**Product**
A 4.4 kW AC servo motor with a keyed shaft and built-in position feedback, for machine feed axes and robot positioners.

**Who needs it**
Machine builders and repair shops, who buy by the pallet and want a motor that replaces one of the same frame with four bolts and two plugs.

**Performance**
- 28 N m continuous at 1,500 rpm, on a machine's steel plate in 40 °C air; 70 N m peak
- Smooth at creep feed
- Shaft load: 1,470 N radial at the middle of the shaft end, with 490 N axial either way; 20,000 h bearing life at 1,500 rpm
- Position kept through a power cut
- Horizontal axes only: no holding at standstill without power

**Must fit**
- Flange 180 mm square, pilot 114.3 h7 x 3.2 mm, four 13.5 mm holes on a 200 mm circle
- Shaft 35 h6, 79 mm from the mounting face, 10 x 8 mm key, M12 end thread
- Drive: three-phase 380 V, 16.5 A continuous, 41 A peak; 5 V serial feedback with battery; input for winding thermistors
- Receptacles to MIL-DTL-5015: size 22 with 4 pins for power, size 20 with 17 pins for feedback

**Limits**
- 225 mm behind the mounting face
- 150 mm from shaft axis to the top of the power receptacle
- 23 kg, so that one fitter can lift it
- Coolant splash: IP65 body with plugs on, IP54 at the shaft

**Business**
- 20,000 a year; other power ratings on the same frame will follow and should reuse the tooling
- Works cost under €280, for a €550 selling price

**Maker**
A motor factory with machining, presses, winding, painting and test bays; regular suppliers cover castings of all kinds, forgings, extrusions, mouldings, sheet metal, heat treatment, electronics and catalogue parts.

---

**What 28 N m in this frame asks for**

At 1,500 rpm, 28 N m is 4.4 kW. An induction motor of that power weighs roughly 30 kg, over the 23 kg limit, so the rotor carries magnets. With a 106 mm stator bore and an 80 mm stack, the pull on the rotor's surface is 28 / (2π x 0.053² x 0.08), about 20 kPa, which a closed, uncooled motor can sustain.

The shaft load sets the bearings. The 1,470 N acts 59 mm ahead of the front bearing's centre, and the bearings stand 112.5 mm apart. The front one carries 1,470 x 171.5 / 112.5 = 2,240 N and the rear one 770 N.

**Keeping it short**

A distributed winding needs about 40 mm of end turns at each end. Twelve coils, each on its own tooth, need 14.5 mm. The longer ends would take the body from 200 to about 250 mm, past the 225 mm limit. I choose twelve slots and ten poles.

Both bearings also reach into the rings formed by the coil ends. The price is a tight passage: the front bearing's retainer, 107 mm across, enters a 108 mm bore in the potting.

**Winding through a 3 mm slot mouth**

A narrow mouth helps smooth running, but a 5 mm winding nozzle can't enter it. A closed core would need wider mouths and room for the nozzle, and I would expect about 38 % copper in the slot. Instead the core is a chain of twelve teeth on thin hinges. It is opened straight, wound, rolled shut and welded at one joint. Thirty turns of 1.9 mm wire then fill 55 % of the space. At 38 % the copper loss would rise by about 75 W.

Four coils in series make a phase: 28.4 m of wire, 0.17 ohm cold. A pole carries about 1.7 mWb, which gives 121 V per 1,000 rpm, or √3 x 121 / 104.7 = 2.0 N m per ampere with cold magnets. I count on 1.8 hot, so 28 N m takes 15.6 A of the drive's 16.5 A.

The sheet is 0.5 mm electrical steel. Thinner 0.35 mm sheet would lose less, but needs 229 stampings where this needs 160. At 125 Hz the cost aim decides for 0.5 mm.

**A rotor that doesn't cog**

Twenty neodymium magnets, 5 mm thick at the crown, sit on a laminated core in two rows. Twelve slots and ten poles cog every 6°, so the rows are offset by 3° and largely cancel each other. Glass tape holds each row, and 0.6 mm of running gap remains over it. One lamination serves both rows: its poles lie 1.5° off its locating tab, and the rear row is stacked turned over. A steel ring at each end takes balancing putty.

**Holding the stator and shedding heat**

Copper loses about 3 x 15.6² x 0.17 x 1.37 = 170 W hot. With some 90 W in iron and seals, about 260 W must leave. At an assumed 5.5 W/K on the machine's plate, the housing reaches 87 °C; I estimate 115 °C in the winding. Filled epoxy joins the coil ends to the housing wall.

The housing is extruded 6063-T6. Cast iron for the housing and both ends would bring the motor to about 25 kg. An aluminium die casting would need a new die for each later length, while an extrusion is simply sawn longer. Its eight ribs run full length, and four of them carry the M8 threads.

The core is 0.25 mm larger than its 165 mm seat and goes in with the housing at 200 °C. At 100 °C, 0.1 mm of the fit is left. That puts 42 MPa in the 7.5 mm wall and 3.9 MPa on the core; with friction of 0.1 it holds about 1,300 N m against 70.

**Bearings in aluminium ends**

Flange and rear shield are A380 die castings, which suit 20,000 a year and the cost aim better than parts cut from plate. But an 85 mm aluminium seat grows about 0.05 mm more than the bearing over 60 K, and the ring would creep. Both are therefore cast round knurled steel sleeves, which are bored in place.

The front bearing is a 6209, fixed both ways by a screwed retainer and a circlip. With 490 N pulling outward and 170 N of preload, its equivalent load is about 2.5 kN. A 31.5 kN rating gives about 22,000 h; the next size down, at 29.1 kN, gives about 17,500 h. The 6206 at the rear slides against a wave washer, so the shaft can lengthen.

**The shaft end**

The shaft is C45, ground on its seats and induction-hardened under the lip seal. The side load bends it with 49 N m at the 34.4 mm relief beside the output shoulder: 12 MPa. At 70 N m the key passes 4,000 N; on 3 x 60 mm of hub flank that is 22 MPa. The shoulder stands 2.8 mm clear of the pilot, so a hub can seat on it.

The flange's clamp screws sit in notches with their heads 2.5 mm below the mounting face. Two M6 jacking holes push a stuck motor off its plate.

**Feedback, plugs and water**

A bought 23-bit multi-turn encoder sits on a taper at the shaft's rear. A 0.3 mm spring plate stops its body turning but gives along the shaft. The feedback receptacle stands on a flat in the encoder cover, with 9 mm between its plug's nut and the shield.

Power goes through a 23 mm high box on the housing. The box leaves room for the crimped pins and folded leads, and keeps the receptacle's top 136 mm from the axis. Three 2.5 mm² leads run to it from a ring-shaped board that joins the coils and forms the star point. The earth lead has its own screw on bare metal, and the box's bare collars bond the receptacle's shell. Three 140 °C thermistors, one on each phase, return through the feedback plug.

O-rings of 2 mm cord seal the three round joints, and flat gaskets seal the box and receptacles. Cast collars stop the gaskets at 0.8 mm. A double-lip seal closes the shaft exit.

**Building and replacing it**

The wound core drops into the hot housing first. The board's leads go out through their bush, the board is soldered on, and the winding is potted and tested. The rotor is built into the front flange, and a fixture guides both into the stator against the magnets' pull. Rear shield, encoder, cover, power box and hot-surface sign follow. In the field, the encoder can be reached by removing four cover screws. The whole motor changes with four bolts and two plugs.

**Check against the brief**

- 28 N m continuous at 40 °C: to be tested; the temperatures are estimates.
- 70 N m peak within 41 A: to be tested; 1.8 x 41 gives 74 N m before saturation.
- Smooth creep feed: to be tested.
- Shaft loads: met; 12 MPa of bending and, at 70 N m, 9 MPa of shear at the output shoulder. Tripled for notches, they combine to 59 MPa, against some 250 MPa of fatigue strength; 490 N inward is 123 N on each M4 retainer screw.
- Bearing life: to be tested; about 22,000 h by calculation, a thin margin that leaves out the rotor's weight, its magnetic pull and the life of the grease. All three must be worked in before release, with a stronger front bearing or a longer-lived grease if needed.
- Position kept through a power cut: met, with the drive's battery.
- Mounting, shaft and receptacles: met, with a 180 mm flange, 114.3 h7 x 3.2 mm pilot, four 13.5 mm holes on 200 mm; 35 h6 x 79 mm shaft, 10 x 8 mm key, M12 thread; size 22 with 4 pins, size 20 with 17. Drive: feedback and thermistors suit it, and 182 V at 1,500 rpm leaves room under 380 V; the currents are to be tested.
- Length: met, 200 of 225 mm. Connector side: met, 136 of 150 mm.
- Mass: about 20 kg estimated, to be weighed.
- IP65 and IP54: to be tested.
- Tooling for other ratings: met; longer motors reuse the extrusion, stamping and end-casting dies.
- Cost: not costed; the sum against €280 is due before release. The 0.5 mm sheet, die-cast ends and sawn extrusion serve it.

Weak spots:
- The housing is too hot to touch at full load. A hot-surface sign on the connector side warns whoever reaches for the plugs, and the mounting instructions must call for a guard on the machine, open enough for cooling air, wherever a hand can reach the motor. Whether buyers can fit one is still to be asked.
- The stator's fit is gone at 153 °C, so the thermistors must trip the drive first. At their 140 °C only 0.02 mm is left, and the tolerances of bore and core must be set to keep it.
- The housing wall round the core thins to 5 mm under the power box, where the cold shrink stress needs measuring. It comes to 105 MPa in the full wall and up to 157 MPa here, near the 170 MPa yield even before the screw holes' notches, so a thicker wall must be worked out.
- A potted stator can't be rewound.
- Rotor sheets are punched from their own strip, so about 5.4 kg of steel from the stator's centre is scrap in each motor. The 96 mm rotor sheet would fit in that 106 mm centre, so a common die must be priced.
- There is no brake, so vertical axes are excluded.

design.py (build123d, millimetres) builds the pieces and their assembly, and ends with product, the parts list, where each made piece names the folder of its shop programs. Its other words: bodies: what moves as one, the first standing still; joins: how the copies of a body hold; joints: a tree, each at 0 in the pose drawn; flexible: thin and springy; cables: drawn only; order: each copy with the way it comes from, and how far; show: about six seconds of the product at work; stands: false if it is held, hung or bolted down; mounted: what a wall, door or bench holds; part_of: the larger machine; in_place: wound, tied or threaded where it sits; yearly: how many are made in a year; spec: the ratings, loads, sizes and flows of such a product; drives: what moves each axis; tools: tool points with their payload. Part 1 of 2:

FILE: design.py
"""AC servo motor: 180 mm flange, 4.4 kW, 28 N m at 1,500 rpm, 380 V, twelve slots and ten poles."""
import functools
import math

from build123d import *


# The large pieces are drawn in the motor's own frame: z along the shaft, 0 on the mounting face, +x toward the connectors.

# ---- Shared
STOCK = 0.5  # machining stock on the die castings
NOSE = 0.5  # radius in turned inside corners
LEAD_IN = 0.5  # chamfer on bores, spigots and shoulders
SLIP = 0.08  # play of a spigot, on its diameter
CORD, GROOVE_W, GROOVE_DEPTH = 2, 2.7, 1.6  # O-rings, squeezed 20 %
SPIGOT_H, GROOVE_FROM = 6, 1.5
GASKET_T, GASKET_GAP, GASKET_LESS = 1, 0.8, 0.4  # free, squeezed, and smaller than its seat
STOP_D, GASKET_HOLE = 5, 5.4  # cast collars round the screws stop the squeeze
PITCH = {3: 0.5, 4: 0.7, 6: 1, 8: 1.25, 12: 1.75}
CLEAR = {3: 3.4, 4: 4.5, 8: 9}

# ---- Mounting face: 180 frame, pilot 114.3 h7, four M12 bolts on a 200 circle
FLANGE, FLANGE_T, CORNER_D, CORNER_BLEND = 180, 18, 222, 18
PILOT_D, PILOT_H, PILOT_FIT = 114.3, 3.2, 0.02
BOLT_CIRCLE, BOLT_HOLE = 200, 13.5
RELIEF_IN, RELIEF_OUT, RELIEF_DEPTH = 62, 77.5, 1
SUNK_R, SUNK_DEPTH = 53, 1.5  # the pilot's face inside its rim
POCKET_IN, POCKET_OUT, POCKET_DEPTH, POCKET_WEB = 38, 51, 4, 16
JACK_AT, JACK_M, JACK_MOUTH = (63.5, 83.5), 6, 7.5
CLAMP_AT, CLAMP_M, NOTCH_W, NOTCH_DEPTH = (82, 45), 8, 20, 10.5
FLANGE_DRAFT, DISH_DRAFT, POCKET_DRAFT = 1.2, 2, 5
FRONT_WALL, FRONT_HUB_R, FRONT_BOSS_R, FRONT_WEB_Z, SPOT_D, SPOT_DEPTH = 5.5, 49, 4, -14, 20, 1  # inside and back of the flange
FRONT_REGISTER_D = 174  # takes the housing's spigot
CORNER_WALL, PAD_RIB = 3, 7  # the corners are cored out from behind

# ---- Housing
FRONT_Z, REAR_Z = -21, -143
BODY_R, RIB_W, RIB_EDGE, RIB_ROOT, CHANNEL_ROOT = 90, 20, 1.5, 2, 6
SEAM_STEP = 0.3  # the shield stands this far inside the extrusion
RAW_BORE, STATOR_D, REGISTER_D, SEAT_MOUTH_Z = 163, 165, 166, -31
CLAMP_THREAD = 22
DOWEL_AT, DOWEL_D, DOWEL_L, DOWEL_PROUD, DOWEL_PRESS, DOWEL_PLAY = (83, -45), 4, 12, 4, 0.02, 0.3  # clocks each shield
PAD_X, PAD_L, BOX_Z = 87.5, 43, -112
OUTLET_AT, OUTLET_D = (-3.5, -122.3), 12  # y, z
EARTH_AT, EARTH_M = (9, -119.5), 4  # y, z
SIGN_R, SIGN_T, SIGN_Z = 28, 0.2, -56  # hot-surface sign, between the ribs and ahead of the connector box

# ---- Stator
SLOTS, STATOR_BORE, SHRINK_FIT = 12, 106, 0.25
SHEET, SHEETS, STACK_FRONT = 0.5, 160, -36
STACK = SHEET * SHEETS
STACK_REAR, STACK_MID = STACK_FRONT - STACK, STACK_FRONT - STACK / 2
TOOTH_W, SHOE_ROOT, SHOE_TIP, SLOT_FLOOR, SLOT_MOUTH, SLOT_CORNER = 16, 55.6, (53.3, 12.6), 72.4, 3, 0.5
# The core is a chain of twelve teeth: the yoke is sheared behind every slot, up to a thin hinge at the rim, and one joint is cut right through.
# Opened out straight, the teeth stand 43 apart, which leaves 8 between finished coils and 17 between shoes for a nozzle of 5.
HINGE_WEB, HINGE_EYE, SHEAR_GAP = 0.6, 1.2, 0.02
PEG_AT, PEG_L, PEG_W, PEG_H = 75.5, 5, 3, 3
STACK_GROOVE_W, STACK_GROOVE_DEPTH = 2.7, 1.8
LINER_T, LINER_BEND, LINER_PROUD = 0.25, 0.4, 3
SADDLE_R, INSULATOR_WALL = 2, 1.8
SADDLE_H = LINER_PROUD + SADDLE_R
INNER_CHEEK, OUTER_CHEEK = (1.4, 27, 11.5), (1.8, 36, 14.5)  # thickness, width, height
WIRE_D, WIRE_PITCH, LAYER_TURNS = 1.9, 2.02, (8, 7, 8, 6, 1)
BOARD_OD, BOARD_ID, BOARD_T, TAIL = 160, 112, 2, 1.2
BOARD_Z = STACK_REAR - OUTER_CHEEK[2]
COIL_HOLE, LEAD_HOLE, LEAD_D, LEAD_R, LEAD_SPACING = 2.3, 2.3, 2.6, 77, 6.5
SENSOR, SENSOR_R, SENSOR_TEETH, SENSOR_LEAD_D = (4, 10, 2), 63, (1, 2, 4), 1.4  # one in each phase: U, V, W
RESIN_BORE, RESIN_FRONT_Z, RESIN_REAR_Z = 108, -20, -135.3

# ---- Rotor
POLES, ROW_OFFSET, CORE_D, CORE_SEAT, CORE_PRESS = 10, 3, 94, 50, 0.06
RIDGE_W, RIDGE_H, VENT_D, VENT_R = 2.2, 1, 6, 33
TAB_W, TAB_H, TAB_PLAY = 6, 2.5, 0.1
MAGNET_T, MAGNET_W, CROWN_R, BAND_T = 5, 26, 21, 0.4
RING_D, RING_T, RING_HOLE, RING_HOLE_R = 84, 3, 5, 34

# ---- Shaft end: 35 h6 x 79, key DIN 6885 10 x 8 x 65, centre hole DIN 332 M12
SHAFT_D, SHAFT_OUT, SHAFT_FIT, END_M, END_THREAD = 35, 79, 0.008, 12, 25
SHOULDER_Z = 6  # a hub that seats on the shoulder runs 2.8 clear of the pilot
KEY_W, KEY_H, KEY_L, KEYWAY_DEPTH, KEY_PRESS = 10, 8, 65, 5, 0.02  # keyway's depth and fit
SEAL_D, SEAL_OD, SEAL_W, SEAL_LEAD_D = 42, 62, 7, 38.7  # DIN 3760, with its lead-in; each lip runs 1.8 or more inside the land
SUNK_Z = PILOT_H - SUNK_DEPTH
SEAL_Z = SUNK_Z - SEAL_W

# ---- Bearings and shaft inside
FRONT_BEARING, FRONT_BEARING_Z = (45, 85, 19), -29  # 6209, fixed
REAR_BEARING, REAR_BEARING_Z = (30, 62, 16), -140  # 6206, floating
JOURNAL_FIT, FRONT_SEAT_FIT, REAR_SEAT_FIT = 0.012, 0.01, 0.02  # k6; J7 and H7
SLEEVE_T, SLEEVE_GROOVE = 2.5, (4, 0.8)  # cast-in steel seats, which keep these fits when hot; their groove's width and depth
FRONT_SEAT_Z = FRONT_BEARING_Z + FRONT_BEARING[2]
REAR_SHOULDER_Z = REAR_BEARING_Z + REAR_BEARING[2]
JOURNAL_Z, COLLAR_D, REAR_SHOULDER_D, NECK_D, SHOULDER_ID = -5.5, 54, 37, 20, 78
CLIP_GROOVE_D, CLIP_GROOVE_W, CLIP_T = 42.5, 1.85, 1.75  # DIN 471 45
THROAT_D = 59.5  # bored behind the seal's seat; it passes the opened circlip, DIN 471 d4 = 59.1
RETAINER_OD, RETAINER_ID, RETAINER_T, RETAINER_R, RETAINER_M, RETAINER_THREAD = 107, 77, 2.5, 48.5, 4, 11
TAPER_D, TAPER_Z, TAPER_L, TAPER, HUB_M, HUB_THREAD = 11, -157, 10, 0.1, 4, 11
WAVE_OD, WAVE_ID, WAVE_T, WAVE_GAP, WAVE_PRESS, WAVES = 61, 52, 0.6, 3, 0.2, 4

# ---- Rear shield
SHIELD_T, WASHER_T = 9, 2
BACK_Z = REAR_Z - SHIELD_T
SHIELD_WALL, SKIRT_R, REAR_HUB_R, SHAFT_HOLE, WEBS, WEB_T, SHIELD_BOSS_R = 4, 79.5, 37, 22, 8, 2.6, 3.6
REAR_WEB_Z = -138
RIM_OD, RIM_ID = 102, 94  # carries the encoder cover
WIRE_HOLE_R, WIRE_HOLE_D = 42, 6  # passes the thermistors' plug

# ---- Encoder, its cover and the feedback receptacle
ENCODER_D, ENCODER_H, ENCODER_LIFT, HUB_D, HUB_SEAT = 48, 17, 6, 16, 21
FLEXURE_R, FLEXURE_T, FLEXURE_STEP, FLEXURE_M, FLEXURE_THREAD = 37, 0.3, 3, 3, 7
FOOT_BOSS_D, FOOT_BOSS_H = 8, 2  # with its own step, the spring plate stands 5 clear of the shield
ENCODER_Z = BACK_Z - FOOT_BOSS_H
ENCODER_BOARD_Z, SOCKET_Y = ENCODER_LIFT + ENCODER_H + 3, 21
ENCODER_PLUG_W, SENSOR_PLUG_W = 13, 4
END_Z, LID_Z, COVER_R, COVER_WALL = -200, -199, 55, 4
EAR_AT, EAR_R, EAR_T, EAR_M, EAR_THREAD = 62, 6, 5, 4, 8.2
TURRET_X, TURRET_W, TURRET_Z, TURRET_HOLE, TURRET_THREAD = 48, 38, -180, 27, 7.5  # a flat in the cover; it leaves 9 between the shield and the plug's coupling nut of 37.3

# ---- Receptacles to MIL-DTL-5015: flange, its thickness, hole square, thread, shell height, rear shell
# Each barrel stands 16 clear above its screws' heads, for the 15.9 of the coupling nut's thread.
POWER = dict(side=41.3, thick=4.5, holes=31.75, thread=34.9, height=24, rear=30)  # size 22, 1 3/8-18 UNEF
FEEDBACK = dict(side=38.1, thick=3, holes=29.4, thread=31.75, height=22.5, rear=26)  # size 20, 1 1/4-18 UNEF
SHELL_PITCH, REAR_SHELL_L, CUP_L, INSERT_Z, SHELL_M = 25.4 / 18, 6, 4, 7, 3
POWER_CRIMP_D, FEEDBACK_CRIMP_D, CRIMP_L = 2.3, 0.9, 7  # the pins' reduced barrels, for 2.5 and 0.14 mm2
POWER_PINS = [(x, y) for x in (5.2, -5.2) for y in (-5.2, 5.2)]
FEEDBACK_PINS = [(0, 0)] + [(r * math.cos(k * math.tau / n), r * math.sin(k * math.tau / n)) for r, n in ((4.6, 5), (9.4, 11)) for k in range(n)]
BOX_W, BOX_H, BOX_CORNER, BOX_WALL, BOX_BOSS = 42, 23, 3.5, 3, 4.2
BOX_X = PAD_X + GASKET_GAP
POWER_X, FEEDBACK_X = BOX_X + BOX_H + GASKET_GAP, TURRET_X + GASKET_GAP
LUG_T, LOCK_T = 0.8, 0.8
SEALING_WASHER = (3.6, 7.5, 1)  # keeps water out of the receptacles' screw holes


def lean(depth, degrees):
    return depth * math.tan(math.radians(degrees))


def turn(point, degrees):
    v = Vector(*point[:2]).rotate(Axis.Z, degrees)
    return (v.X, v.Y, *point[2:])


def around(point, count, start=0):
    return [turn(point, start + 360 * k / count) for k in range(count)]


def square(side):
    return around((side / 2, side / 2), 4)


def section(points, plane=Plane.XZ):
    """A closed outline through (a, b) or (a, b, corner radius)."""
    with BuildSketch(plane) as sketch:
        Polygon(*[p[:2] for p in points], align=None)
        for p in points:
            if len(p) > 2:
                fillet(sketch.vertices().sort_by_distance((*p[:2], 0))[0], p[2])
    return sketch.sketch


def tapped(size, thread):
    """Half section of a blind tapped hole along -z: thread, tap drill, drill point."""
    core, deep = (size - PITCH[size]) / 2, thread + 2.5 * PITCH[size]
    return section([(0, 0), (size / 2, 0), (size / 2, -thread), (core, -thread), (core, -deep), (0, -deep - lean(core, 20))])


@functools.cache
def tapped_hole(size, thread):
    with BuildPart() as hole:
        revolve(tapped(size, thread), Axis.Z)
    return hole.part


@functools.cache
def plain_hole(d, deep):
    with BuildPart() as hole:
        revolve(section([(0, 0), (d / 2, 0), (d / 2, -deep), (0, -deep - lean(d / 2, 20))]), Axis.Z)
    return hole.part


def from_front(points, z):
    return [Location((x, y, z)) for x, y in points]


def from_back(points, z):
    return [Location((x, y, z), (180, 0, 0)) for x, y in points]


def from_side(points, x):
    return [Location((x, y, z), (0, 90, 0)) for y, z in points]


BOLTS = around((BOLT_CIRCLE / 2, 0), 4, 45)
JACKS = around(JACK_AT, 2)
CLAMPS = around(CLAMP_AT, 4)
FRONT_DOWEL, REAR_DOWEL = around(DOWEL_AT, 2)
RETAINER_SCREWS = around((RETAINER_R, 0), 4)
EARS = around((EAR_AT, 0), 4, 45)
FLEXURE_SCREWS = around((0, FLEXURE_R), 2)
SENSOR_ANGLES = [360 * k / SLOTS for k in SENSOR_TEETH]
WIRE_HOLE = turn((WIRE_HOLE_R, 0), SENSOR_ANGLES[0])
BOX_SCREWS = [(y, BOX_Z + z) for y, z in square(POWER["holes"])]
TURRET_SCREWS = [(y, TURRET_Z + z) for y, z in square(FEEDBACK["holes"])]


def body_outline(z, inset=0):
    """The round wall with two ribs on each side."""
    reach, width = BODY_R - inset, RIB_W - 2 * inset
    with BuildSketch(Plane.XY.offset(z)) as outline:
        Circle(reach)
        with PolarLocations(0, 4):
            with Locations((reach, CLAMP_AT[1]), (reach, -CLAMP_AT[1])):
                Rectangle(reach / 3, width, align=(Align.MAX, Align.CENTER))
        aside = lambda v: min(abs(v.X), abs(v.Y))
        on_wall = lambda v: abs(math.hypot(v.X, v.Y) - reach) < 0.01 and aside(v) > 1
        fillet([v for v in outline.vertices() if math.hypot(v.X, v.Y) > reach + 1], RIB_EDGE)
        fillet([v for v in outline.vertices() if on_wall(v) and aside(v) > CLAMP_AT[1]], CHANNEL_ROOT)
        fillet([v for v in outline.vertices() if on_wall(v) and aside(v) < CLAMP_AT[1]], RIB_ROOT)
    return outline.sketch


@functools.cache
def gasket_stop(stock=0):
    with BuildPart() as stop:
        with BuildSketch():
            Circle(STOP_D / 2)
        extrude(amount=GASKET_GAP + stock, taper=3)
    return stop.part


def spigot_path(d, z, way, out):
    """Turned outline of a spigot that rises from the face at z: from its tip to that face and out to radius out."""
    r, tip = (d - SLIP) / 2, z + way * SPIGOT_H
    return [(r - LEAD_IN, tip), (r, tip - way * LEAD_IN), (r, z, NOSE), (out, z)]


def ring_groove(d, z, way):
    a, b = z + way * GROOVE_FROM, z + way * (GROOVE_FROM + GROOVE_W)
    return section([(d / 2 - GROOVE_DEPTH, a), (d / 2 + 1, a), (d / 2 + 1, b), (d / 2 - GROOVE_DEPTH, b)])


def register_path(d, z, way, deep, inner):
    """Bored outline of a register from its mouth at z, with a 20 degree lead-in for the O-ring."""
    return [(d / 2 + LEAD_IN, z), (d / 2, z + way * 1.4), (d / 2, z + way * deep, NOSE), (inner, z + way * deep)]


# ---------------------------------------------------------------- Bearing sleeves
# Each is a knurled steel cup that is cast into its shield and bored there. z = 0 is the seat's floor, and z runs toward the mouth.
HUB_END_Z = FRONT_BEARING_Z + 0.2  # the outer ring stands proud by more than its width can stray, so that the retainer clamps it
REAR_FLOOR_Z = REAR_BEARING_Z - WAVE_GAP
FRONT_SLEEVE = dict(ring=FRONT_BEARING[1], fit=FRONT_SEAT_FIT, lip=SHOULDER_ID, deep=FRONT_SEAT_Z - HUB_END_Z - STOCK, place=from_back([(0, 0)], FRONT_SEAT_Z)[0])
REAR_SLEEVE = dict(ring=REAR_BEARING[1], fit=REAR_SEAT_FIT, lip=WAVE_ID - 2, deep=REAR_SHOULDER_Z - REAR_FLOOR_Z, place=Pos(0, 0, REAR_FLOOR_Z))


def sleeve_outside(sleeve):
    r, deep, (width, depth) = sleeve["ring"] / 2 + SLEEVE_T, sleeve["deep"], SLEEVE_GROOVE
    near, far = (deep - width) / 2, (deep + width) / 2
    return [(r, -SLEEVE_T), (r, near), (r - depth, near), (r - depth, far), (r, far), (r, deep)]


def sleeve_seat(sleeve, stock=0):
    r, deep = (sleeve["ring"] + sleeve["fit"]) / 2 - stock, sleeve["deep"]
    return [(r + LEAD_IN, deep), (r, deep - LEAD_IN), (r, stock, NOSE), (sleeve["lip"] / 2, stock)]


def sleeve_body(sleeve, stock=0):
    with BuildPart() as body:
        revolve(section([*sleeve_outside(sleeve), *sleeve_seat(sleeve, stock), (sleeve["lip"] / 2, -SLEEVE_T)]), Axis.Z)
    return body.part


def sleeve_room(sleeve):
    """What the sleeve and the die's pin keep free in the casting."""
    outside, top = sleeve_outside(sleeve), sleeve["deep"] + 3
    with BuildPart() as room:
        revolve(section([(0, -SLEEVE_T), *outside[:-1], (outside[-1][0], top), (0, top)]), Axis.Z)
    return sleeve["place"] * room.part


def make_front_sleeve():
    return sleeve_body(FRONT_SLEEVE)


def make_rear_sleeve():
    return sleeve_body(REAR_SLEEVE)


# ---------------------------------------------------------------- Front flange
RECESS_Z, FLANGE_REACH = FRONT_SEAT_Z + SLEEVE_T, CORNER_D / 2 + 2
FACE_PATH = [(PILOT_D / 2 - LEAD_IN, PILOT_H), ((PILOT_D - PILOT_FIT) / 2, PILOT_H - LEAD_IN), ((PILOT_D - PILOT_FIT) / 2, 0, NOSE), (FLANGE_REACH, 0)]
SEAL_PATH = [(SEAL_OD / 2 + 0.6, SUNK_Z), (SEAL_OD / 2, SUNK_Z - 1), (SEAL_OD / 2, SEAL_Z, NOSE), (THROAT_D / 2, SEAL_Z), (THROAT_D / 2, RECESS_Z - STOCK)]
FRONT_REGISTER_PATH = register_path(FRONT_REGISTER_D, FRONT_Z, 1, SPIGOT_H + 0.3, FRONT_REGISTER_D / 2 - 1.5)
DISH_R, JOINT_Z = FRONT_REGISTER_D / 2 - 0.4, FRONT_Z - STOCK  # as cast


def flange_outline(z):
    with BuildSketch(Plane.XY.offset(z)) as outline:
        Rectangle(FLANGE, FLANGE)
        Circle(CORNER_D / 2, mode=Mode.INTERSECT)
        fillet(outline.vertices(), CORNER_BLEND)
    return outline.sketch


def flange_room():
    """The dish behind the face: eight pockets between low webs, round the hub, its four bosses and the backs of the notches."""
    end, floor = HUB_END_Z - STOCK, -FRONT_WALL
    reach = DISH_R + lean(JOINT_Z - end, DISH_DRAFT)
    with BuildPart() as room:
        with BuildSketch(Plane.XY.offset(end)) as pockets:
            Circle(reach - 0.1)
            Circle(FRONT_HUB_R, mode=Mode.SUBTRACT)
            for points, radius in ((RETAINER_SCREWS, FRONT_BOSS_R), (CLAMPS, NOTCH_W / 2 + 2)):
                with Locations(points):
                    Circle(radius, mode=Mode.SUBTRACT)
            with PolarLocations(0, WEBS // 2, 0, 180):
                Rectangle(2 * BODY_R, WEB_T, mode=Mode.SUBTRACT)
            fillet(pockets.vertices(), 2.5)
        extrude(amount=floor - end, taper=DISH_DRAFT)
        fillet([e for e in room.edges() if abs(e.center().Z - floor) < 0.01], 1.2)
        with BuildSketch(Plane.XY.offset(end)):
            Circle(reach)
            Circle(RETAINER_R + FRONT_BOSS_R + 0.2, mode=Mode.SUBTRACT)
        extrude(amount=FRONT_WEB_Z - end, taper=DISH_DRAFT)
    return room.part


def corner_mouths():
    """Pockets between the register's wall and the rim, round the bosses of bolts and screws; a rib runs under each pad that carries no screw."""
    side = FLANGE - 2 * (CORNER_WALL + lean(FLANGE_T, FLANGE_DRAFT))
    with BuildSketch(Plane.XY.offset(JOINT_Z)) as pockets:
        Rectangle(side, side)
        Circle(CORNER_D / 2 - CORNER_WALL - 1, mode=Mode.INTERSECT)
        Circle(DISH_R + CORNER_WALL, mode=Mode.SUBTRACT)
        for points, radius in ((BOLTS, SPOT_D / 2 + 0.5), (JACKS, JACK_M / 2 + CORNER_WALL), (CLAMPS, NOTCH_W / 2 + 2.5)):
            with Locations(points):
                Circle(radius, mode=Mode.SUBTRACT)
        with PolarLocations(0, 4):
            with Locations(DOWEL_AT):
                Rectangle(RIB_W, PAD_RIB, mode=Mode.SUBTRACT)
        add([sliver for sliver in pockets.faces() if sliver.area < 20], mode=Mode.SUBTRACT)
        fillet(pockets.vertices(), 1.5)
    return pockets.sketch.faces()


def corner_pocket(mouth):
    with BuildPart() as pocket:
        extrude(mouth, amount=-FRONT_WALL - JOINT_Z, dir=(0, 0, 1))
        draft(pocket.faces().filter_by(Plane.XY, reverse=True), Plane.XY.offset(JOINT_Z), DISH_DRAFT)
    return pocket.part


@functools.cache
def flange_notches():
    """For the heads of the clamp screws."""
    with BuildPart() as notches:
        with BuildSketch(Plane.XY.offset(STOCK)):
            with PolarLocations(0, 4):
                with Locations((CLAMP_AT[0] + NOTCH_W / 2, CLAMP_AT[1])):
                    SlotCenterToCenter(NOTCH_W, NOTCH_W)
        extrude(amount=-NOTCH_DEPTH - STOCK, taper=DISH_DRAFT)
    return notches.part


@functools.cache
def flange_casting():
    end, pilot = HUB_END_Z - STOCK, PILOT_D / 2 + STOCK
    with BuildPart() as casting:
        extrude(flange_outline(STOCK), amount=-FLANGE_T - STOCK, taper=FLANGE_DRAFT)
        extrude(body_outline(-FLANGE_T, lean(FLANGE_T + STOCK, FLANGE_DRAFT) + 0.1), amount=JOINT_Z + FLANGE_T, taper=DISH_DRAFT)
        # pilot and relief ring in front; hub, dish and corner pockets behind
        revolve(section([(0, SUNK_Z), (SUNK_R - 0.3, SUNK_Z, 0.8), (SUNK_R, PILOT_H), (pilot, PILOT_H), (pilot + 0.2, 0), (0, 0)]), Axis.Z)
        revolve(section([(RELIEF_IN - 0.1, STOCK), (RELIEF_IN + 0.1, -RELIEF_DEPTH, 0.8), (RELIEF_OUT - 0.1, -RELIEF_DEPTH, 0.8), (RELIEF_OUT + 0.1, STOCK)]), Axis.Z, mode=Mode.SUBTRACT)
        with BuildSketch(Plane.XY.offset(JOINT_Z)):
            Circle(RELIEF_IN)
        extrude(amount=end - JOINT_Z)
        add([flange_room(), flange_notches(), *map(corner_pocket, corner_mouths())], mode=Mode.SUBTRACT)
        # four pockets in the pilot
        with BuildSketch(Plane.XY.offset(PILOT_H)) as pockets:
            Circle(POCKET_OUT)
            Circle(POCKET_IN, mode=Mode.SUBTRACT)
            with PolarLocations(0, 2, 45, 180):
                Rectangle(PILOT_D, POCKET_WEB, mode=Mode.SUBTRACT)
            fillet(pockets.vertices(), 2)
        extrude(amount=-POCKET_DEPTH, taper=POCKET_DRAFT, mode=Mode.SUBTRACT)
        fillet([e for f in casting.faces().filter_by(Plane.XY) if abs(f.center().Z - PILOT_H + POCKET_DEPTH) < 0.01 for e in f.edges()], 1.2)
        # cored, to be opened later: the seal's seat, the throat and the through holes
        revolve(section([(0, SUNK_Z), (SEAL_OD / 2 - 0.3, SUNK_Z), (SEAL_OD / 2 - 0.7, SEAL_Z + STOCK), (THROAT_D / 2 - 0.5, SEAL_Z + STOCK), (THROAT_D / 2 - 0.7, RECESS_Z), (0, RECESS_Z)]),
                Axis.Z, mode=Mode.SUBTRACT)
        with BuildSketch(Plane.XY.offset(JOINT_Z)):
            for points, d in ((BOLTS, BOLT_HOLE - 0.2), (CLAMPS, CLEAR[CLAMP_M] - 0.5), (JACKS, JACK_M - PITCH[JACK_M] - 0.2)):
                with Locations(points):
                    Circle(d / 2)
        extrude(amount=STOCK - JOINT_Z, taper=DISH_DRAFT, mode=Mode.SUBTRACT)
    return casting.part


def make_front_flange():
    top = PILOT_H + 1
    with BuildPart() as flange:
        add(flange_casting())
        add(sleeve_room(FRONT_SLEEVE), mode=Mode.SUBTRACT)
        revolve(section([(FACE_PATH[0][0] - 1, top), *FACE_PATH[1:], (FLANGE_REACH, top)]), Axis.Z, mode=Mode.SUBTRACT)
        revolve(section([*SEAL_PATH, (0, SEAL_PATH[-1][1]), (0, SUNK_Z)]), Axis.Z, mode=Mode.SUBTRACT)
        revolve(section([(FLANGE_REACH, JOINT_Z), (FLANGE_REACH, FRONT_Z), *FRONT_REGISTER_PATH, (FRONT_REGISTER_PATH[-1][0], JOINT_Z)]), Axis.Z, mode=Mode.SUBTRACT)
        split(bisect_by=Plane.XY.offset(HUB_END_Z), keep=Keep.TOP)
        with Locations(from_front(CLAMPS, 0)):
            Hole(CLEAR[CLAMP_M] / 2)
        with Locations(from_front(BOLTS, 0)):
            CounterSinkHole(BOLT_HOLE / 2, BOLT_HOLE / 2 + LEAD_IN, FLANGE_T + 1, 90)
        with Locations(from_back(BOLTS, -FLANGE_T)):
            Hole(SPOT_D / 2, SPOT_DEPTH)
        with Locations(from_front(JACKS, 0)):
            CounterSinkHole(JACK_M / 2, JACK_MOUTH / 2, FLANGE_T + 1, 90)
        with Locations(from_back(RETAINER_SCREWS, HUB_END_Z)):
            add(tapped_hole(RETAINER_M, RETAINER_THREAD), mode=Mode.SUBTRACT)
        with Locations(from_back([FRONT_DOWEL], FRONT_Z)):
            add(plain_hole(DOWEL_D + DOWEL_PLAY, DOWEL_PROUD + 1), mode=Mode.SUBTRACT)
    return flange.part


# ---------------------------------------------------------------- Housing
SEAT_CORNER = 0.1  # the last lamination's rolled edge clears it, and lies flat on the shoulder
FRONT_SPIGOT_PATH = spigot_path(FRONT_REGISTER_D, FRONT_Z, 1, CORNER_D / 2)
TIP_Z = FRONT_Z + SPIGOT_H
STATOR_SEAT_PATH = [(REGISTER_D / 2 + LEAD_IN, TIP_Z), (REGISTER_D / 2, TIP_Z - LEAD_IN), (REGISTER_D / 2, SEAT_MOUTH_Z + 2), (STATOR_D / 2, SEAT_MOUTH_Z),
                    (STATOR_D / 2, STACK_REAR, SEAT_CORNER), (RAW_BORE / 2 - 1, STACK_REAR)]
# The rear register runs on past the connection board, which keeps the live copper 3.6 from earth.
REAR_REGISTER_PATH = register_path(REGISTER_D, REAR_Z, 1, BOARD_Z + 5 - REAR_Z, RAW_BORE / 2 - 1)
DOWEL_DEPTH = DOWEL_L - DOWEL_PROUD


def make_housing():
    with BuildPart() as housing:
        extrude(body_outline(REAR_Z), amount=TIP_Z - REAR_Z)
        Hole(RAW_BORE / 2)
        for path in (FRONT_SPIGOT_PATH, STATOR_SEAT_PATH, REAR_REGISTER_PATH):
            revolve(section([*path, (path[-1][0], path[0][1])]), Axis.Z, mode=Mode.SUBTRACT)
        revolve(ring_groove(FRONT_REGISTER_D, FRONT_Z, 1), Axis.Z, mode=Mode.SUBTRACT)
        with Locations(from_front(CLAMPS, FRONT_Z) + from_back(CLAMPS, REAR_Z)):
            add(tapped_hole(CLAMP_M, CLAMP_THREAD), mode=Mode.SUBTRACT)
        with Locations(from_front([FRONT_DOWEL], FRONT_Z) + from_back([REAR_DOWEL], REAR_Z)):
            add(plain_hole(DOWEL_D - DOWEL_PRESS, DOWEL_DEPTH + 1), mode=Mode.SUBTRACT)
        # pad for the connector box, with its screw holes, the earth point and the lead outlet
        with Locations((PAD_X, 0, BOX_Z)):
            Box(BODY_R - PAD_X + 1, BOX_W + 4, PAD_L, align=(Align.MIN, Align.CENTER, Align.CENTER), mode=Mode.SUBTRACT)
        for points, d in ((BOX_SCREWS, SHELL_M), ([EARTH_AT], EARTH_M), ([OUTLET_AT], OUTLET_D)):
            with Locations(from_side(points, PAD_X)):
                Hole(d / 2, 12)
    return housing.part


# ---------------------------------------------------------------- Rear shield
SHIELD_PARTING_Z = REAR_Z + STOCK
REAR_SPIGOT_PATH = spigot_path(REGISTER_D, REAR_Z, 1, CORNER_D / 2)
COVER_SEAT_R = EAR_AT + EAR_R + 1
RIM_PATH = spigot_path(RIM_OD, BACK_Z, -1, COVER_SEAT_R + 1)


def shield_room(floor, web_top):
    """The dish of the shield: eight pockets between low webs and the screws' bosses."""
    with BuildPart() as room:
        with BuildSketch(Plane.XY.offset(REAR_SHOULDER_Z)) as pockets:
            Circle(SKIRT_R + 0.4)
            Circle(REAR_HUB_R, mode=Mode.SUBTRACT)
            with PolarLocations(0, WEBS // 2, 0, 180):
                Rectangle(2 * BODY_R, WEB_T, mode=Mode.SUBTRACT)
            with Locations(EARS + FLEXURE_SCREWS):
                Circle(SHIELD_BOSS_R, mode=Mode.SUBTRACT)
            fillet(pockets.vertices(), 2.5)
        extrude(amount=floor - REAR_SHOULDER_Z, taper=2)
        fillet([e for e in room.edges() if abs(e.center().Z - floor) < 0.01], 1.2)
        with BuildSketch(Plane.XY.offset(REAR_SHOULDER_Z)):
            Circle(SKIRT_R - 3)
            Circle(REAR_HUB_R + SHIELD_BOSS_R + 0.5, mode=Mode.SUBTRACT)
        extrude(amount=web_top - REAR_SHOULDER_Z, taper=3)
    return room.part


@functools.cache
def shield_casting():
    tip, floor, rim_tip = REAR_Z + SPIGOT_H, BACK_Z + SHIELD_WALL, BACK_Z - SPIGOT_H
    with BuildPart() as casting:
        extrude(body_outline(SHIELD_PARTING_Z, SEAM_STEP), amount=BACK_Z - SHIELD_PARTING_Z, taper=2)
        # spigot, hub and the dish between them
        revolve(section([(0, REAR_Z), (REGISTER_D / 2 + STOCK + 0.3, REAR_Z), (REGISTER_D / 2 + STOCK, tip), (REAR_HUB_R + 9, tip),
                         (REAR_HUB_R + 8, REAR_SHOULDER_Z), (0, REAR_SHOULDER_Z)]), Axis.Z)
        add(shield_room(floor, REAR_WEB_Z), mode=Mode.SUBTRACT)
        # seat and rim for the encoder cover, and the encoder's room inside it
        revolve(section([(0, BACK_Z), (COVER_SEAT_R + STOCK, BACK_Z), (COVER_SEAT_R, BACK_Z - STOCK), (RIM_OD / 2 + STOCK + 0.3, BACK_Z - STOCK),
                         (RIM_OD / 2 + STOCK, rim_tip), (0, rim_tip)]), Axis.Z)
        revolve(section([(0, BACK_Z), (RIM_ID / 2 - 0.3, BACK_Z, 0.8), (RIM_ID / 2 + 0.2, rim_tip), (0, rim_tip)]), Axis.Z, mode=Mode.SUBTRACT)
        with BuildSketch(Plane.XY.offset(BACK_Z)):  # for the feet of the encoder's spring plate
            with Locations(FLEXURE_SCREWS):
                Circle(FOOT_BOSS_D / 2)
        extrude(amount=-FOOT_BOSS_H - STOCK, taper=3)
        # cored shaft hole
        revolve(section([(0, REAR_FLOOR_Z - SLEEVE_T), (SHAFT_HOLE / 2, REAR_FLOOR_Z - SLEEVE_T), (SHAFT_HOLE / 2 + 0.5, BACK_Z), (0, BACK_Z)]), Axis.Z, mode=Mode.SUBTRACT)
    return casting.part


def make_rear_shield():
    with BuildPart() as shield:
        add(shield_casting())
        add(sleeve_room(REAR_SLEEVE), mode=Mode.SUBTRACT)
        for path in (REAR_SPIGOT_PATH, RIM_PATH):
            revolve(section([*path, (path[-1][0], path[0][1])]), Axis.Z, mode=Mode.SUBTRACT)
        revolve(ring_groove(REGISTER_D, REAR_Z, 1), Axis.Z, mode=Mode.SUBTRACT)
        revolve(ring_groove(RIM_OD, BACK_Z, -1), Axis.Z, mode=Mode.SUBTRACT)
        for points, d in ((CLAMPS, CLEAR[CLAMP_M]), ([REAR_DOWEL], DOWEL_D + DOWEL_PLAY), ([WIRE_HOLE], WIRE_HOLE_D)):
            with Locations(from_back(points, BACK_Z)):
                Hole(d / 2, SHIELD_T + 1)
        with Locations(from_back(EARS, BACK_Z)):
            add(tapped_hole(EAR_M, EAR_THREAD), mode=Mode.SUBTRACT)
        with Locations(from_back(FLEXURE_SCREWS, ENCODER_Z - STOCK)):
            Hole(FOOT_BOSS_D / 2 + 1, STOCK)
        with Locations(from_back(FLEXURE_SCREWS, ENCODER_Z)):
            add(tapped_hole(FLEXURE_M, FLEXURE_THREAD), mode=Mode.SUBTRACT)
    return shield.part


# ---------------------------------------------------------------- Encoder cover
COVER_REGISTER_PATH = register_path(RIM_OD, BACK_Z, -1, SPIGOT_H + 0.3, RIM_OD / 2 - 2)


def turret_core():
    """The flat for the feedback receptacle, and the tapered hole under it."""
    step, out, past = TURRET_Z + TURRET_W / 2 + 0.5, COVER_R + 1, END_Z - 3
    with BuildPart() as core:
        extrude(section([(TURRET_X, past), (TURRET_X, step), (out, step + 0.3), (out, past)]), amount=COVER_R / 2 + 2, both=True)
        with BuildSketch(Plane.YZ.offset(TURRET_X)):
            with Locations((0, TURRET_Z)):
                RectangleRounded(TURRET_HOLE + 0.6, TURRET_HOLE + 0.6, 5)
        extrude(amount=-14, taper=2.5)
    return core.part


def cover_room():
    floor, wall = LID_Z + COVER_WALL, TURRET_X - COVER_WALL - 0.5
    with BuildPart() as room:
        revolve(section([(0, BACK_Z + STOCK), (RIM_OD / 2 - 0.4, BACK_Z + STOCK), (RIM_OD / 2 - 0.4 - lean(BACK_Z - floor, 1.6), floor, 1.5), (0, floor)]), Axis.Z)
        with BuildSketch(Plane.XY.offset(floor)):  # the wall behind the flat, with two ribs for the receptacle's screws
            with Locations((wall, 0)):
                Rectangle(COVER_R - wall, COVER_R, align=(Align.MIN, Align.CENTER))
                with GridLocations(0, FEEDBACK["holes"], 1, 2):
                    SlotOverall(11, 7.2)
        extrude(amount=BACK_Z - SPIGOT_H - 0.5 - floor, taper=1, mode=Mode.SUBTRACT)
    return room.part


@functools.cache
def cover_casting():
    mouth = BACK_Z + STOCK
    high = mouth - END_Z
    with BuildPart() as casting:
        revolve(section([(0, mouth), (COVER_R, mouth), (COVER_R - lean(high, 1.5), LID_Z, 4), (0, LID_Z)]), Axis.Z)
        turret = [(TURRET_W / 2 + lean(high, 1), mouth), (TURRET_W / 2, END_Z, 0.8)]
        extrude(section(turret + [(-p[0], *p[1:]) for p in turret[::-1]], Plane.YZ.offset(TURRET_X)), amount=TURRET_W / 2, dir=(-1, 0, 0))
        with BuildSketch(Plane.XY.offset(mouth)):
            with PolarLocations(EAR_AT - EAR_R, 4, 45):
                SlotCenterToCenter(2 * EAR_R, 2 * EAR_R)
        extrude(amount=-EAR_T - STOCK, taper=2.5)
        add([cover_room(), turret_core()], mode=Mode.SUBTRACT)
        with Locations(from_side(TURRET_SCREWS, TURRET_X)):
            add(gasket_stop())
    return casting.part


def make_encoder_cover():
    with BuildPart() as cover:
        add(cover_casting())
        split(bisect_by=Plane.XY.offset(BACK_Z), keep=Keep.BOTTOM)
        revolve(section([*COVER_REGISTER_PATH, (COVER_REGISTER_PATH[-1][0], BACK_Z)]), Axis.Z, mode=Mode.SUBTRACT)
        with Locations(from_front(EARS, BACK_Z)):
            Hole(CLEAR[EAR_M] / 2, EAR_T + 1)
        with Locations(from_side(TURRET_SCREWS, FEEDBACK_X)):
            add(tapped_hole(SHELL_M, TURRET_THREAD), mode=Mode.SUBTRACT)
    return cover.part


# ---------------------------------------------------------------- Connector box and gaskets
def box_opening(z, boss, side):
    with BuildSketch(Plane.XY.offset(z)) as opening:
        Rectangle(side, side)
        with Locations(square(POWER["holes"])):
            Circle(boss, mode=Mode.SUBTRACT)
        fillet(opening.vertices(), 1.5)
    return opening.sketch


@functools.cache
def box_casting():
    with BuildPart() as casting:
        with BuildSketch():
            RectangleRounded(BOX_W, BOX_W, BOX_CORNER)
        extrude(amount=BOX_H, taper=1)
        extrude(box_opening(0, BOX_BOSS - 0.4, BOX_W - 2 * BOX_WALL), amount=BOX_H, taper=2, mode=Mode.SUBTRACT)
        with Locations(from_front(square(POWER["holes"]), BOX_H) + from_back(square(POWER["holes"]), 0)):
            add(gasket_stop(STOCK))
    return casting.part


def make_connector_box():
    """Its eight collars are faced and left bare: the screws clamp receptacle, box and earthed pad together, metal on metal."""
    with BuildPart() as box:
        add(box_casting())
        split(bisect_by=Plane.XY.offset(-GASKET_GAP), keep=Keep.TOP)
        split(bisect_by=Plane.XY.offset(BOX_H + GASKET_GAP), keep=Keep.BOTTOM)
        with Locations(square(POWER["holes"])):
            Hole(CLEAR[SHELL_M] / 2)
    return box.part


def make_box_gasket():
    with BuildPart() as gasket:
        with BuildSketch():
            RectangleRounded(BOX_W - GASKET_LESS, BOX_W - GASKET_LESS, BOX_CORNER)
            with Locations(square(POWER["holes"])):
                Circle(GASKET_HOLE / 2, mode=Mode.SUBTRACT)
            add(box_opening(0, BOX_BOSS + 0.5, BOX_W - 2 * BOX_WALL - 0.6), mode=Mode.SUBTRACT)
        extrude(amount=GASKET_T)
    return gasket.part


def make_feedback_gasket():
    with BuildPart() as gasket:
        with BuildSketch():
            RectangleRounded(TURRET_W - GASKET_LESS, TURRET_W - GASKET_LESS, BOX_CORNER)
            Circle(TURRET_HOLE / 2 + 0.5, mode=Mode.SUBTRACT)
            with Locations(square(FEEDBACK["holes"])):
                Circle(GASKET_HOLE / 2, mode=Mode.SUBTRACT)
        extrude(amount=GASKET_T)
    return gasket.part


# ---------------------------------------------------------------- Shaft
def undercut(r, z, way):
    """DIN 509 E relief, where a ground seat of radius r meets the shoulder at z; way points from the shoulder along the seat."""
    return [(r, z + way * 2.5), (r - 0.3, z + way * 1.4), (r - 0.3, z, 0.8)]


COLLAR_Z = STACK_FRONT + RING_T
SEAT_END_Z, SHAFT_END_Z = STACK_REAR - RING_T - 1.5, TAPER_Z - TAPER_L
OUTPUT_R, FRONT_JOURNAL_R, REAR_JOURNAL_R = (SHAFT_D - SHAFT_FIT) / 2, (FRONT_BEARING[0] + JOURNAL_FIT) / 2, (REAR_BEARING[0] + JOURNAL_FIT) / 2
TAPER_TIP_R = (TAPER_D - TAPER * TAPER_L) / 2
SHAFT_FRONT_PATH = [(OUTPUT_R - 1, SHAFT_OUT), (OUTPUT_R, SHAFT_OUT - 1), *undercut(OUTPUT_R, SHOULDER_Z, 1),
                    (SEAL_LEAD_D / 2, SHOULDER_Z), (SEAL_D / 2, PILOT_H), (SEAL_D / 2, JOURNAL_Z, NOSE),
                    (FRONT_JOURNAL_R - LEAD_IN, JOURNAL_Z), (FRONT_JOURNAL_R, JOURNAL_Z - LEAD_IN), *undercut(FRONT_JOURNAL_R, FRONT_BEARING_Z, 1),
                    (COLLAR_D / 2 - LEAD_IN, FRONT_BEARING_Z), (COLLAR_D / 2, FRONT_BEARING_Z - LEAD_IN), (COLLAR_D / 2, COLLAR_Z)]
SHAFT_REAR_PATH = [(TAPER_TIP_R, SHAFT_END_Z), (TAPER_D / 2, TAPER_Z, NOSE), (NECK_D / 2 - LEAD_IN, TAPER_Z), (NECK_D / 2, TAPER_Z + LEAD_IN), (NECK_D / 2, REAR_BEARING_Z - 0.5, NOSE),
                   (REAR_JOURNAL_R - LEAD_IN, REAR_BEARING_Z - 0.5), (REAR_JOURNAL_R, REAR_BEARING_Z), *undercut(REAR_JOURNAL_R, REAR_SHOULDER_Z, -1),
                   (REAR_SHOULDER_D / 2 - LEAD_IN, REAR_SHOULDER_Z), (REAR_SHOULDER_D / 2, REAR_SHOULDER_Z + LEAD_IN), (REAR_SHOULDER_D / 2, SEAT_END_Z, 0.8),
                   (CORE_SEAT / 2 - 0.4, SEAT_END_Z), (CORE_SEAT / 2, SEAT_END_Z + 1.5), (CORE_SEAT / 2, COLLAR_Z, NOSE), (COLLAR_D / 2, COLLAR_Z)]
END_MOUTH, HUB_MOUTH = 15, 6  # 60 degree centres for turning and grinding
TAB_SLOT_W, TAB_SLOT_DEPTH, TAB_SLOT_END = TAB_W + TAB_PLAY, TAB_H + 0.5, COLLAR_Z - 0.3


def slot_cutter(mouth, length, width, floor):
    with BuildPart() as cutter:
        with BuildSketch(Plane.YZ.offset(floor)):
            with Locations((0, mouth)):
                SlotOverall(2 * length, width, rotation=90)
        extrude(amount=KEY_H)
        fillet(cutter.faces().sort_by(Axis.X)[0].edges(), NOSE)
    return cutter.part


def make_shaft():
    with BuildPart() as shaft:
        revolve(section([(0, SHAFT_OUT), *SHAFT_FRONT_PATH, *SHAFT_REAR_PATH[-2::-1], (0, SHAFT_END_Z)]), Axis.Z)
        # circlip groove
        revolve(section([(CLIP_GROOVE_D / 2, FRONT_SEAT_Z), (COLLAR_D / 2, FRONT_SEAT_Z), (COLLAR_D / 2, FRONT_SEAT_Z + CLIP_GROOVE_W), (CLIP_GROOVE_D / 2, FRONT_SEAT_Z + CLIP_GROOVE_W)]), Axis.Z, mode=Mode.SUBTRACT)
        for place, size, thread, mouth in ((from_front([(0, 0)], SHAFT_OUT), END_M, END_THREAD, END_MOUTH), (from_back([(0, 0)], SHAFT_END_Z), HUB_M, HUB_THREAD, HUB_MOUTH)):
            with Locations(place):
                add(tapped_hole(size, thread), mode=Mode.SUBTRACT)
                CounterSinkHole(size / 2 - 0.1, mouth / 2, size / 2, 60)
        # keyway, open at the shaft's end
        add(slot_cutter(SHAFT_OUT, KEY_L, KEY_W - KEY_PRESS, SHAFT_D / 2 - KEYWAY_DEPTH), mode=Mode.SUBTRACT)
        # slot for the tabs of the rotor laminations, open at the rear
        add(slot_cutter(SEAT_END_Z, TAB_SLOT_END - SEAT_END_Z, TAB_SLOT_W, CORE_SEAT / 2 - TAB_SLOT_DEPTH), mode=Mode.SUBTRACT)
    return shaft.part


# ---------------------------------------------------------------- Rotor
def make_rotor_lamination():
    """The poles lie half the row offset from the tab; the rear row is stacked turned over, which gives the whole offset."""
    with BuildPart() as lamination:
        with BuildSketch() as sheet:
            Circle(CORE_D / 2)
            with PolarLocations(CORE_D / 2, POLES, ROW_OFFSET / 2 + 180 / POLES):
                RectangleRounded(2 * RIDGE_H, RIDGE_W, 0.3)
            with PolarLocations(VENT_R, POLES, 180 / POLES):
                Circle(VENT_D / 2, mode=Mode.SUBTRACT)
            Circle((CORE_SEAT - CORE_PRESS) / 2, mode=Mode.SUBTRACT)
            with Locations((CORE_SEAT / 2, 0)):
                RectangleRounded(2 * TAB_H, TAB_W, 0.5)
        extrude(amount=SHEET)
    return lamination.part


CROWN_AT = CORE_D / 2 + MAGNET_T - CROWN_R


def make_magnet():
    with BuildPart() as magnet:
        with BuildSketch():
            with Locations((CROWN_AT, 0)):
                Circle(CROWN_R)
            with Locations((CORE_D / 2, 0)):
                Rectangle(4 * MAGNET_T, MAGNET_W, mode=Mode.INTERSECT)
            Circle(CORE_D / 2 + 0.02, mode=Mode.SUBTRACT)
        extrude(amount=STACK / 2)
    return magnet.part


def make_rotor_band():
    """Glass tape, drawn tight from crown to crown."""
    with BuildPart() as band:
        for grown, mode in ((CROWN_R + BAND_T, Mode.ADD), (CROWN_R + 0.02, Mode.SUBTRACT)):
            with BuildSketch():
                RegularPolygon(CROWN_AT, POLES)
                offset(amount=grown)
            extrude(amount=STACK / 2, mode=mode)
    return band.part


RING_BORE_PATH = [((CORE_SEAT - CORE_PRESS) / 2 + LEAD_IN, RING_T), ((CORE_SEAT - CORE_PRESS) / 2, RING_T - LEAD_IN), ((CORE_SEAT - CORE_PRESS) / 2, 0)]


def make_balance_ring():
    with BuildPart() as ring:
        revolve(section([*RING_BORE_PATH, (RING_D / 2, 0), (RING_D / 2, RING_T)]), Axis.Z)
        with PolarLocations(RING_HOLE_R, POLES):  # these take the balancing putty
            Hole(RING_HOLE / 2)
    return ring.part


# ---------------------------------------------------------------- Stator
HALF_SLOT = 180 / SLOTS
STACK_GROOVE = [(STATOR_D / 2 + out, side * STACK_GROOVE_W / 2) for out, side in ((-STACK_GROOVE_DEPTH, -1), (0.8, -1), (0.8, 1), (-STACK_GROOVE_DEPTH, 1))]
HINGE_R = (STATOR_D + SHRINK_FIT - HINGE_EYE) / 2 - HINGE_WEB
JOINT_ANGLES = [HALF_SLOT * (2 * k + 1) for k in range(SLOTS)]
SEAM_ANGLE = JOINT_ANGLES[SLOTS // 2]
GROOVE_ANGLES = [0, 90, 180, 270, SEAM_ANGLE]  # four for the rails of the stacking fixture, and one for the weld of the open joint
HINGE_EYES = [turn((HINGE_R, 0), a) for a in JOINT_ANGLES if a != SEAM_ANGLE]


def both_sides(points):
    """From points beside one tooth, in that tooth's frame, the whole run round the slot that lies along +x."""
    half = [turn(p, -HALF_SLOT) for p in points]
    return half + [(p[0], -p[1], *p[2:]) for p in half[-2::-1]]


def slot_outline():
    mouth = [turn((x, -SLOT_MOUTH / 2), HALF_SLOT) for x in (STATOR_BORE / 2 - 2, turn(SHOE_TIP, -HALF_SLOT)[0])]
    return both_sides([*mouth, (SHOE_ROOT, TOOTH_W / 2, SLOT_CORNER), (SLOT_FLOOR, TOOTH_W / 2, SLOT_CORNER), (SLOT_FLOOR, lean(SLOT_FLOOR, HALF_SLOT))])


def make_stator_lamination():
    with BuildPart() as lamination:
        with BuildSketch():
            Circle((STATOR_D + SHRINK_FIT) / 2)
            Circle(STATOR_BORE / 2, mode=Mode.SUBTRACT)
            with PolarLocations(0, SLOTS, HALF_SLOT):
                add(section(slot_outline(), Plane.XY), mode=Mode.SUBTRACT)
            with PolarLocations(PEG_AT, SLOTS):  # for the insulators' pegs
                SlotOverall(PEG_L, PEG_W, mode=Mode.SUBTRACT)
            with Locations([Rot(0, 0, a) for a in GROOVE_ANGLES]):
                Polygon(*STACK_GROOVE, align=None, mode=Mode.SUBTRACT)
            with Locations(HINGE_EYES):
                Circle(HINGE_EYE / 2, mode=Mode.SUBTRACT)
            with PolarLocations(HINGE_R, SLOTS, HALF_SLOT):  # the sheared joints
                Rectangle(HINGE_R - SLOT_FLOOR, SHEAR_GAP, align=(Align.MAX, Align.CENTER), mode=Mode.SUBTRACT)
        extrude(amount=SHEET)
    return lamination.part


def make_slot_liner():
    """Wraps one side of a coil, and stands proud of the stack at both ends. Its lip closes the slot's mouth; its flap is folded over the finished coil as the phase separator."""
    off = LINER_T / 2 + 0.02
    lip, flank, floor = SHOE_ROOT + off, TOOTH_W / 2 + off, SLOT_FLOOR - off
    flap = lambda x: lean(x, HALF_SLOT) - off / math.cos(math.radians(HALF_SLOT))
    with BuildPart() as liner:
        with BuildSketch():
            with BuildLine():
                FilletPolyline((lip, flap(lip) - 2 * off), (lip, flank), (floor, flank), (floor, flap(floor)), (lip, flap(lip)), radius=LINER_BEND + LINER_T / 2)
            trace(line_width=LINER_T)
        extrude(amount=STACK / 2 + LINER_PROUD, dir=(0, 0, 1), both=True)
    return liner.part


# Each layer lies in the hollows of the one below; the first row of a layer is the one at the slot's floor.
FIRST_ROW, FIRST_LAYER = SLOT_FLOOR - LINER_T - WIRE_PITCH / 2 - 0.04, TOOTH_W / 2 + LINER_T + WIRE_PITCH / 2 + 0.04
LAYER_RISE = WIRE_PITCH * math.sin(math.radians(60))
TURNS = [(FIRST_ROW - WIRE_PITCH * (row + layer % 2 / 2), FIRST_LAYER + LAYER_RISE * layer) for layer, count in enumerate(LAYER_TURNS) for row in range(count)]
TURN_R, FIRST_BEND = WIRE_PITCH / 2 + 0.01, SADDLE_R + WIRE_PITCH / 2 + 0.01
COIL_START, COIL_END = (FIRST_ROW + WIRE_PITCH + 0.1, FIRST_LAYER), (TURNS[-1][0], -TURNS[-1][1])
TAIL_Z = BOARD_Z - BOARD_T - TAIL
LEAD_PADS = [turn((LEAD_R, 0), math.degrees((OUTLET_AT[0] + k * LEAD_SPACING) / LEAD_R)) for k in (1, 0, -1)]  # U, V, W


def end_height(layers):
    """How far that many layers stand above the end of the stack."""
    return SADDLE_H + 2 * TURN_R + LAYER_RISE * (layers - 1)


SENSOR_Z = STACK_REAR - end_height(len(LAYER_TURNS) - 1)

CHEEKS = [(SHOE_ROOT - INNER_CHEEK[0] / 2, *INNER_CHEEK), (SLOT_FLOOR + OUTER_CHEEK[0] / 2, *OUTER_CHEEK)]
PEG_FOOT = (PEG_L + 1, PEG_W + 5)


def make_tooth_insulator():
    """Sits on the end of a tooth, inside the liners' proud ends: a saddle for the turns between two cheeks, and a peg in the yoke."""
    with BuildPart() as insulator:
        with BuildSketch(Plane.YZ.offset(CHEEKS[0][0])) as saddle:
            Rectangle(TOOTH_W, SADDLE_H, align=(Align.CENTER, Align.MIN))
            fillet(saddle.vertices().group_by(Axis.Y)[-1], SADDLE_R)
        extrude(amount=CHEEKS[1][0] - CHEEKS[0][0])
        for x, thick, width, height in CHEEKS:
            with BuildSketch():
                with Locations((x, 0)):
                    RectangleRounded(thick, width, 0.5)
            extrude(amount=height, taper=0.6)
        with BuildSketch(Plane.XY.offset(OUTER_CHEEK[2])):  # notches for the start of the wire
            with Locations((CHEEKS[1][0], COIL_START[1]), (CHEEKS[1][0], -COIL_START[1])):
                Rectangle(OUTER_CHEEK[0] + 1, WIRE_PITCH + 0.5)
        extrude(amount=LINER_PROUD - OUTER_CHEEK[2], taper=0.6, mode=Mode.SUBTRACT)
        with BuildSketch():
            with Locations((PEG_AT, 0)):
                RectangleRounded(*PEG_FOOT, 1)
        extrude(amount=INSULATOR_WALL, taper=1)
        with BuildSketch():
            with Locations((PEG_AT, 0)):
                SlotOverall(PEG_L - 0.1, PEG_W - 0.1)
        extrude(amount=-PEG_H, taper=2)
        with BuildSketch():  # cores the saddle out
            with Locations(((SHOE_ROOT + SLOT_FLOOR) / 2, 0)):
                RectangleRounded(SLOT_FLOOR - SHOE_ROOT - 1, TOOTH_W - 2 * INSULATOR_WALL - 0.4, 1.5)
        extrude(amount=SADDLE_H - INSULATOR_WALL, taper=3, mode=Mode.SUBTRACT)
    return insulator.part


def turns_section(turns, z):
    with BuildSketch() as wires:
        with Locations(turns):
            Circle(TURN_R)
    return Pos(0, 0, z) * Face(wires.face().outer_wire())


def make_coil():
    """Thirty turns, with both ends at the rear; the last does not cross that end."""
    side, straight = FIRST_LAYER, STACK / 2 + LINER_PROUD
    top, tail = straight + FIRST_BEND, TAIL_Z - STACK_MID
    with BuildPart() as coil:
        for turns, end in ((TURNS, top), (TURNS[:-1], -top)):
            with BuildLine() as lap:
                FilletPolyline(*[(FIRST_ROW, y, z) for y, z in ((side, 0), (side, end), (-side, end), (-side, 0))], radius=FIRST_BEND)
            sweep(turns_section(turns, 0), path=lap.line)
        with BuildSketch():
            with Locations(COIL_END):
                Circle(WIRE_D / 2)
        extrude(amount=tail)
        with BuildLine() as start:
            FilletPolyline((FIRST_ROW, side, 1 - straight), (FIRST_ROW, side, -straight - 0.5), (*COIL_START, -straight - 5), (*COIL_START, tail), radius=3)
        with BuildSketch(Plane.XY.offset(1 - straight)):
            with Locations((FIRST_ROW, side)):
                Circle(WIRE_D / 2)
        sweep(path=start.line)
    return coil.part


def make_connection_board():
    with BuildPart() as board:
        with BuildSketch():
            Circle(BOARD_OD / 2)
            Circle(BOARD_ID / 2, mode=Mode.SUBTRACT)
            with Locations(around(COIL_START, SLOTS) + around(COIL_END, SLOTS)):
                Circle(COIL_HOLE / 2, mode=Mode.SUBTRACT)
            with Locations(LEAD_PADS):
                Circle(LEAD_HOLE / 2, mode=Mode.SUBTRACT)
        extrude(amount=BOARD_T)
    return board.part


def wound_tooth():
    """The room that one tooth's coil, liners and insulators take."""
    layers, play = len(LAYER_TURNS), 0.03
    with BuildPart() as room:
        with BuildSketch(Plane.XY.offset(STACK_REAR - LINER_PROUD - play)):
            Polygon(*[(x, side * (lean(x, HALF_SLOT) + 0.2)) for x, side in ((SHOE_ROOT, -1), (SLOT_FLOOR, -1), (SLOT_FLOOR, 1), (SHOE_ROOT, 1))], align=None)
        extrude(amount=STACK + 2 * (LINER_PROUD + play))
        for inner, front, wide in ((SHOE_ROOT - 0.3, layers - 1, layers - 1), (FIRST_ROW - WIRE_PITCH, layers, layers)):
            half, high, rear = FIRST_LAYER + TURN_R + LAYER_RISE * (wide - 1) + play, STACK_FRONT + end_height(front), SENSOR_Z
            radius = high - STACK_FRONT - LINER_PROUD - 2
            extrude(section([(y, z, radius) for y, z in ((-half, rear), (half, rear), (half, high), (-half, high))], Plane.YZ.offset(inner)), amount=SLOT_FLOOR + 0.3 - inner, dir=(1, 0, 0))
        for x, thick, width, height in (*CHEEKS, (PEG_AT, PEG_FOOT[0] + 0.2, PEG_FOOT[1], INSULATOR_WALL)):  # with the stub of the foot's gate
            with Locations((x, 0, STACK_MID)):
                Box(thick + 2 * play, width + 2 * play, STACK + 2 * (height + play))
        with Locations(from_back([COIL_START, COIL_END], TAIL_Z - play)):
            Cylinder(COIL_HOLE / 2, STACK_REAR - TAIL_Z, align=(Align.CENTER, Align.CENTER, Align.MAX))
    return room.part


def make_potting():
    """Epoxy, poured under vacuum round a plug in the bore. It joins both end windings to the housing's wall and covers the board."""
    bore, relief = RESIN_BORE / 2, REAR_REGISTER_PATH[-1][1]
    mouth = [turn(p, HALF_SLOT) for p in ((STATOR_BORE / 2 + 0.1, -SLOT_MOUTH / 2), slot_outline()[1])]
    lead_z = SENSOR_Z - SENSOR[2] / 2
    with BuildPart() as resin:
        revolve(section([(bore, RESIN_FRONT_Z), (REGISTER_D / 2, RESIN_FRONT_Z), *STATOR_SEAT_PATH[2:4], (STATOR_D / 2, STACK_FRONT), (bore, STACK_FRONT)]), Axis.Z)
        revolve(section([(bore, STACK_REAR), (RAW_BORE / 2, STACK_REAR), (RAW_BORE / 2, relief), (REGISTER_D / 2, relief, NOSE), (REGISTER_D / 2, RESIN_REAR_Z), (bore, RESIN_REAR_Z)]), Axis.Z)
        with BuildSketch(Plane.XY.offset(STACK_REAR)):  # fills the slots' mouths
            with PolarLocations(0, SLOTS, HALF_SLOT):
                add(section(both_sides([*mouth, (SHOE_ROOT - 0.1, TOOTH_W / 2 + 0.5), (SHOE_ROOT - 0.1, lean(SHOE_ROOT - 0.1, HALF_SLOT))]), Plane.XY))
        extrude(amount=STACK)
        with PolarLocations(0, SLOTS):
            add(wound_tooth(), mode=Mode.SUBTRACT)
        with BuildSketch(Plane.XY.offset(BOARD_Z)):
            Circle(BOARD_OD / 2)
            Circle(BOARD_ID / 2, mode=Mode.SUBTRACT)
        extrude(amount=-BOARD_T, mode=Mode.SUBTRACT)
        with Locations(from_side([EARTH_AT], PAD_X)):  # left by the plug that keeps the earth screw's hole clean
            Cylinder(EARTH_M / 2 + 0.5, PAD_X - BOARD_OD / 2 + 1, align=(Align.CENTER, Align.CENTER, Align.MAX), mode=Mode.SUBTRACT)
        # the phase leads, the thermistors and their leads
        with Locations((LEAD_R - LEAD_D, OUTLET_AT[0], BOARD_Z - 0.1)):
            Box(BODY_R - LEAD_R, 2 * (LEAD_SPACING + LEAD_D), STACK_REAR - BOARD_Z + 1, align=(Align.MIN, Align.CENTER, Align.MIN), mode=Mode.SUBTRACT)
        with Locations([Rot(0, 0, a) * Pos(SENSOR_R, 0, lead_z) for a in SENSOR_ANGLES]):
            Box(SENSOR[0], SENSOR[1], SENSOR[2] + 0.6, mode=Mode.SUBTRACT)
        with BuildSketch(Plane.XZ.rotated((0, 0, SENSOR_ANGLES[0]))):
            with Locations((SENSOR_R, lead_z)):
                Rectangle(SENSOR[0] - 1, SENSOR[2] + 0.4)
        revolve(axis=Axis.Z, revolution_arc=SENSOR_ANGLES[-1] - SENSOR_ANGLES[0], mode=Mode.SUBTRACT)
        with Locations(Rot(0, 0, SENSOR_ANGLES[0]) * Pos(SENSOR_R, 0, lead_z)):
            Box(SENSOR_R - bore + 1, SENSOR[2], SENSOR[2] + 0.4, align=(Align.MAX, Align.CENTER, Align.CENTER), mode=Mode.SUBTRACT)
    return resin.part
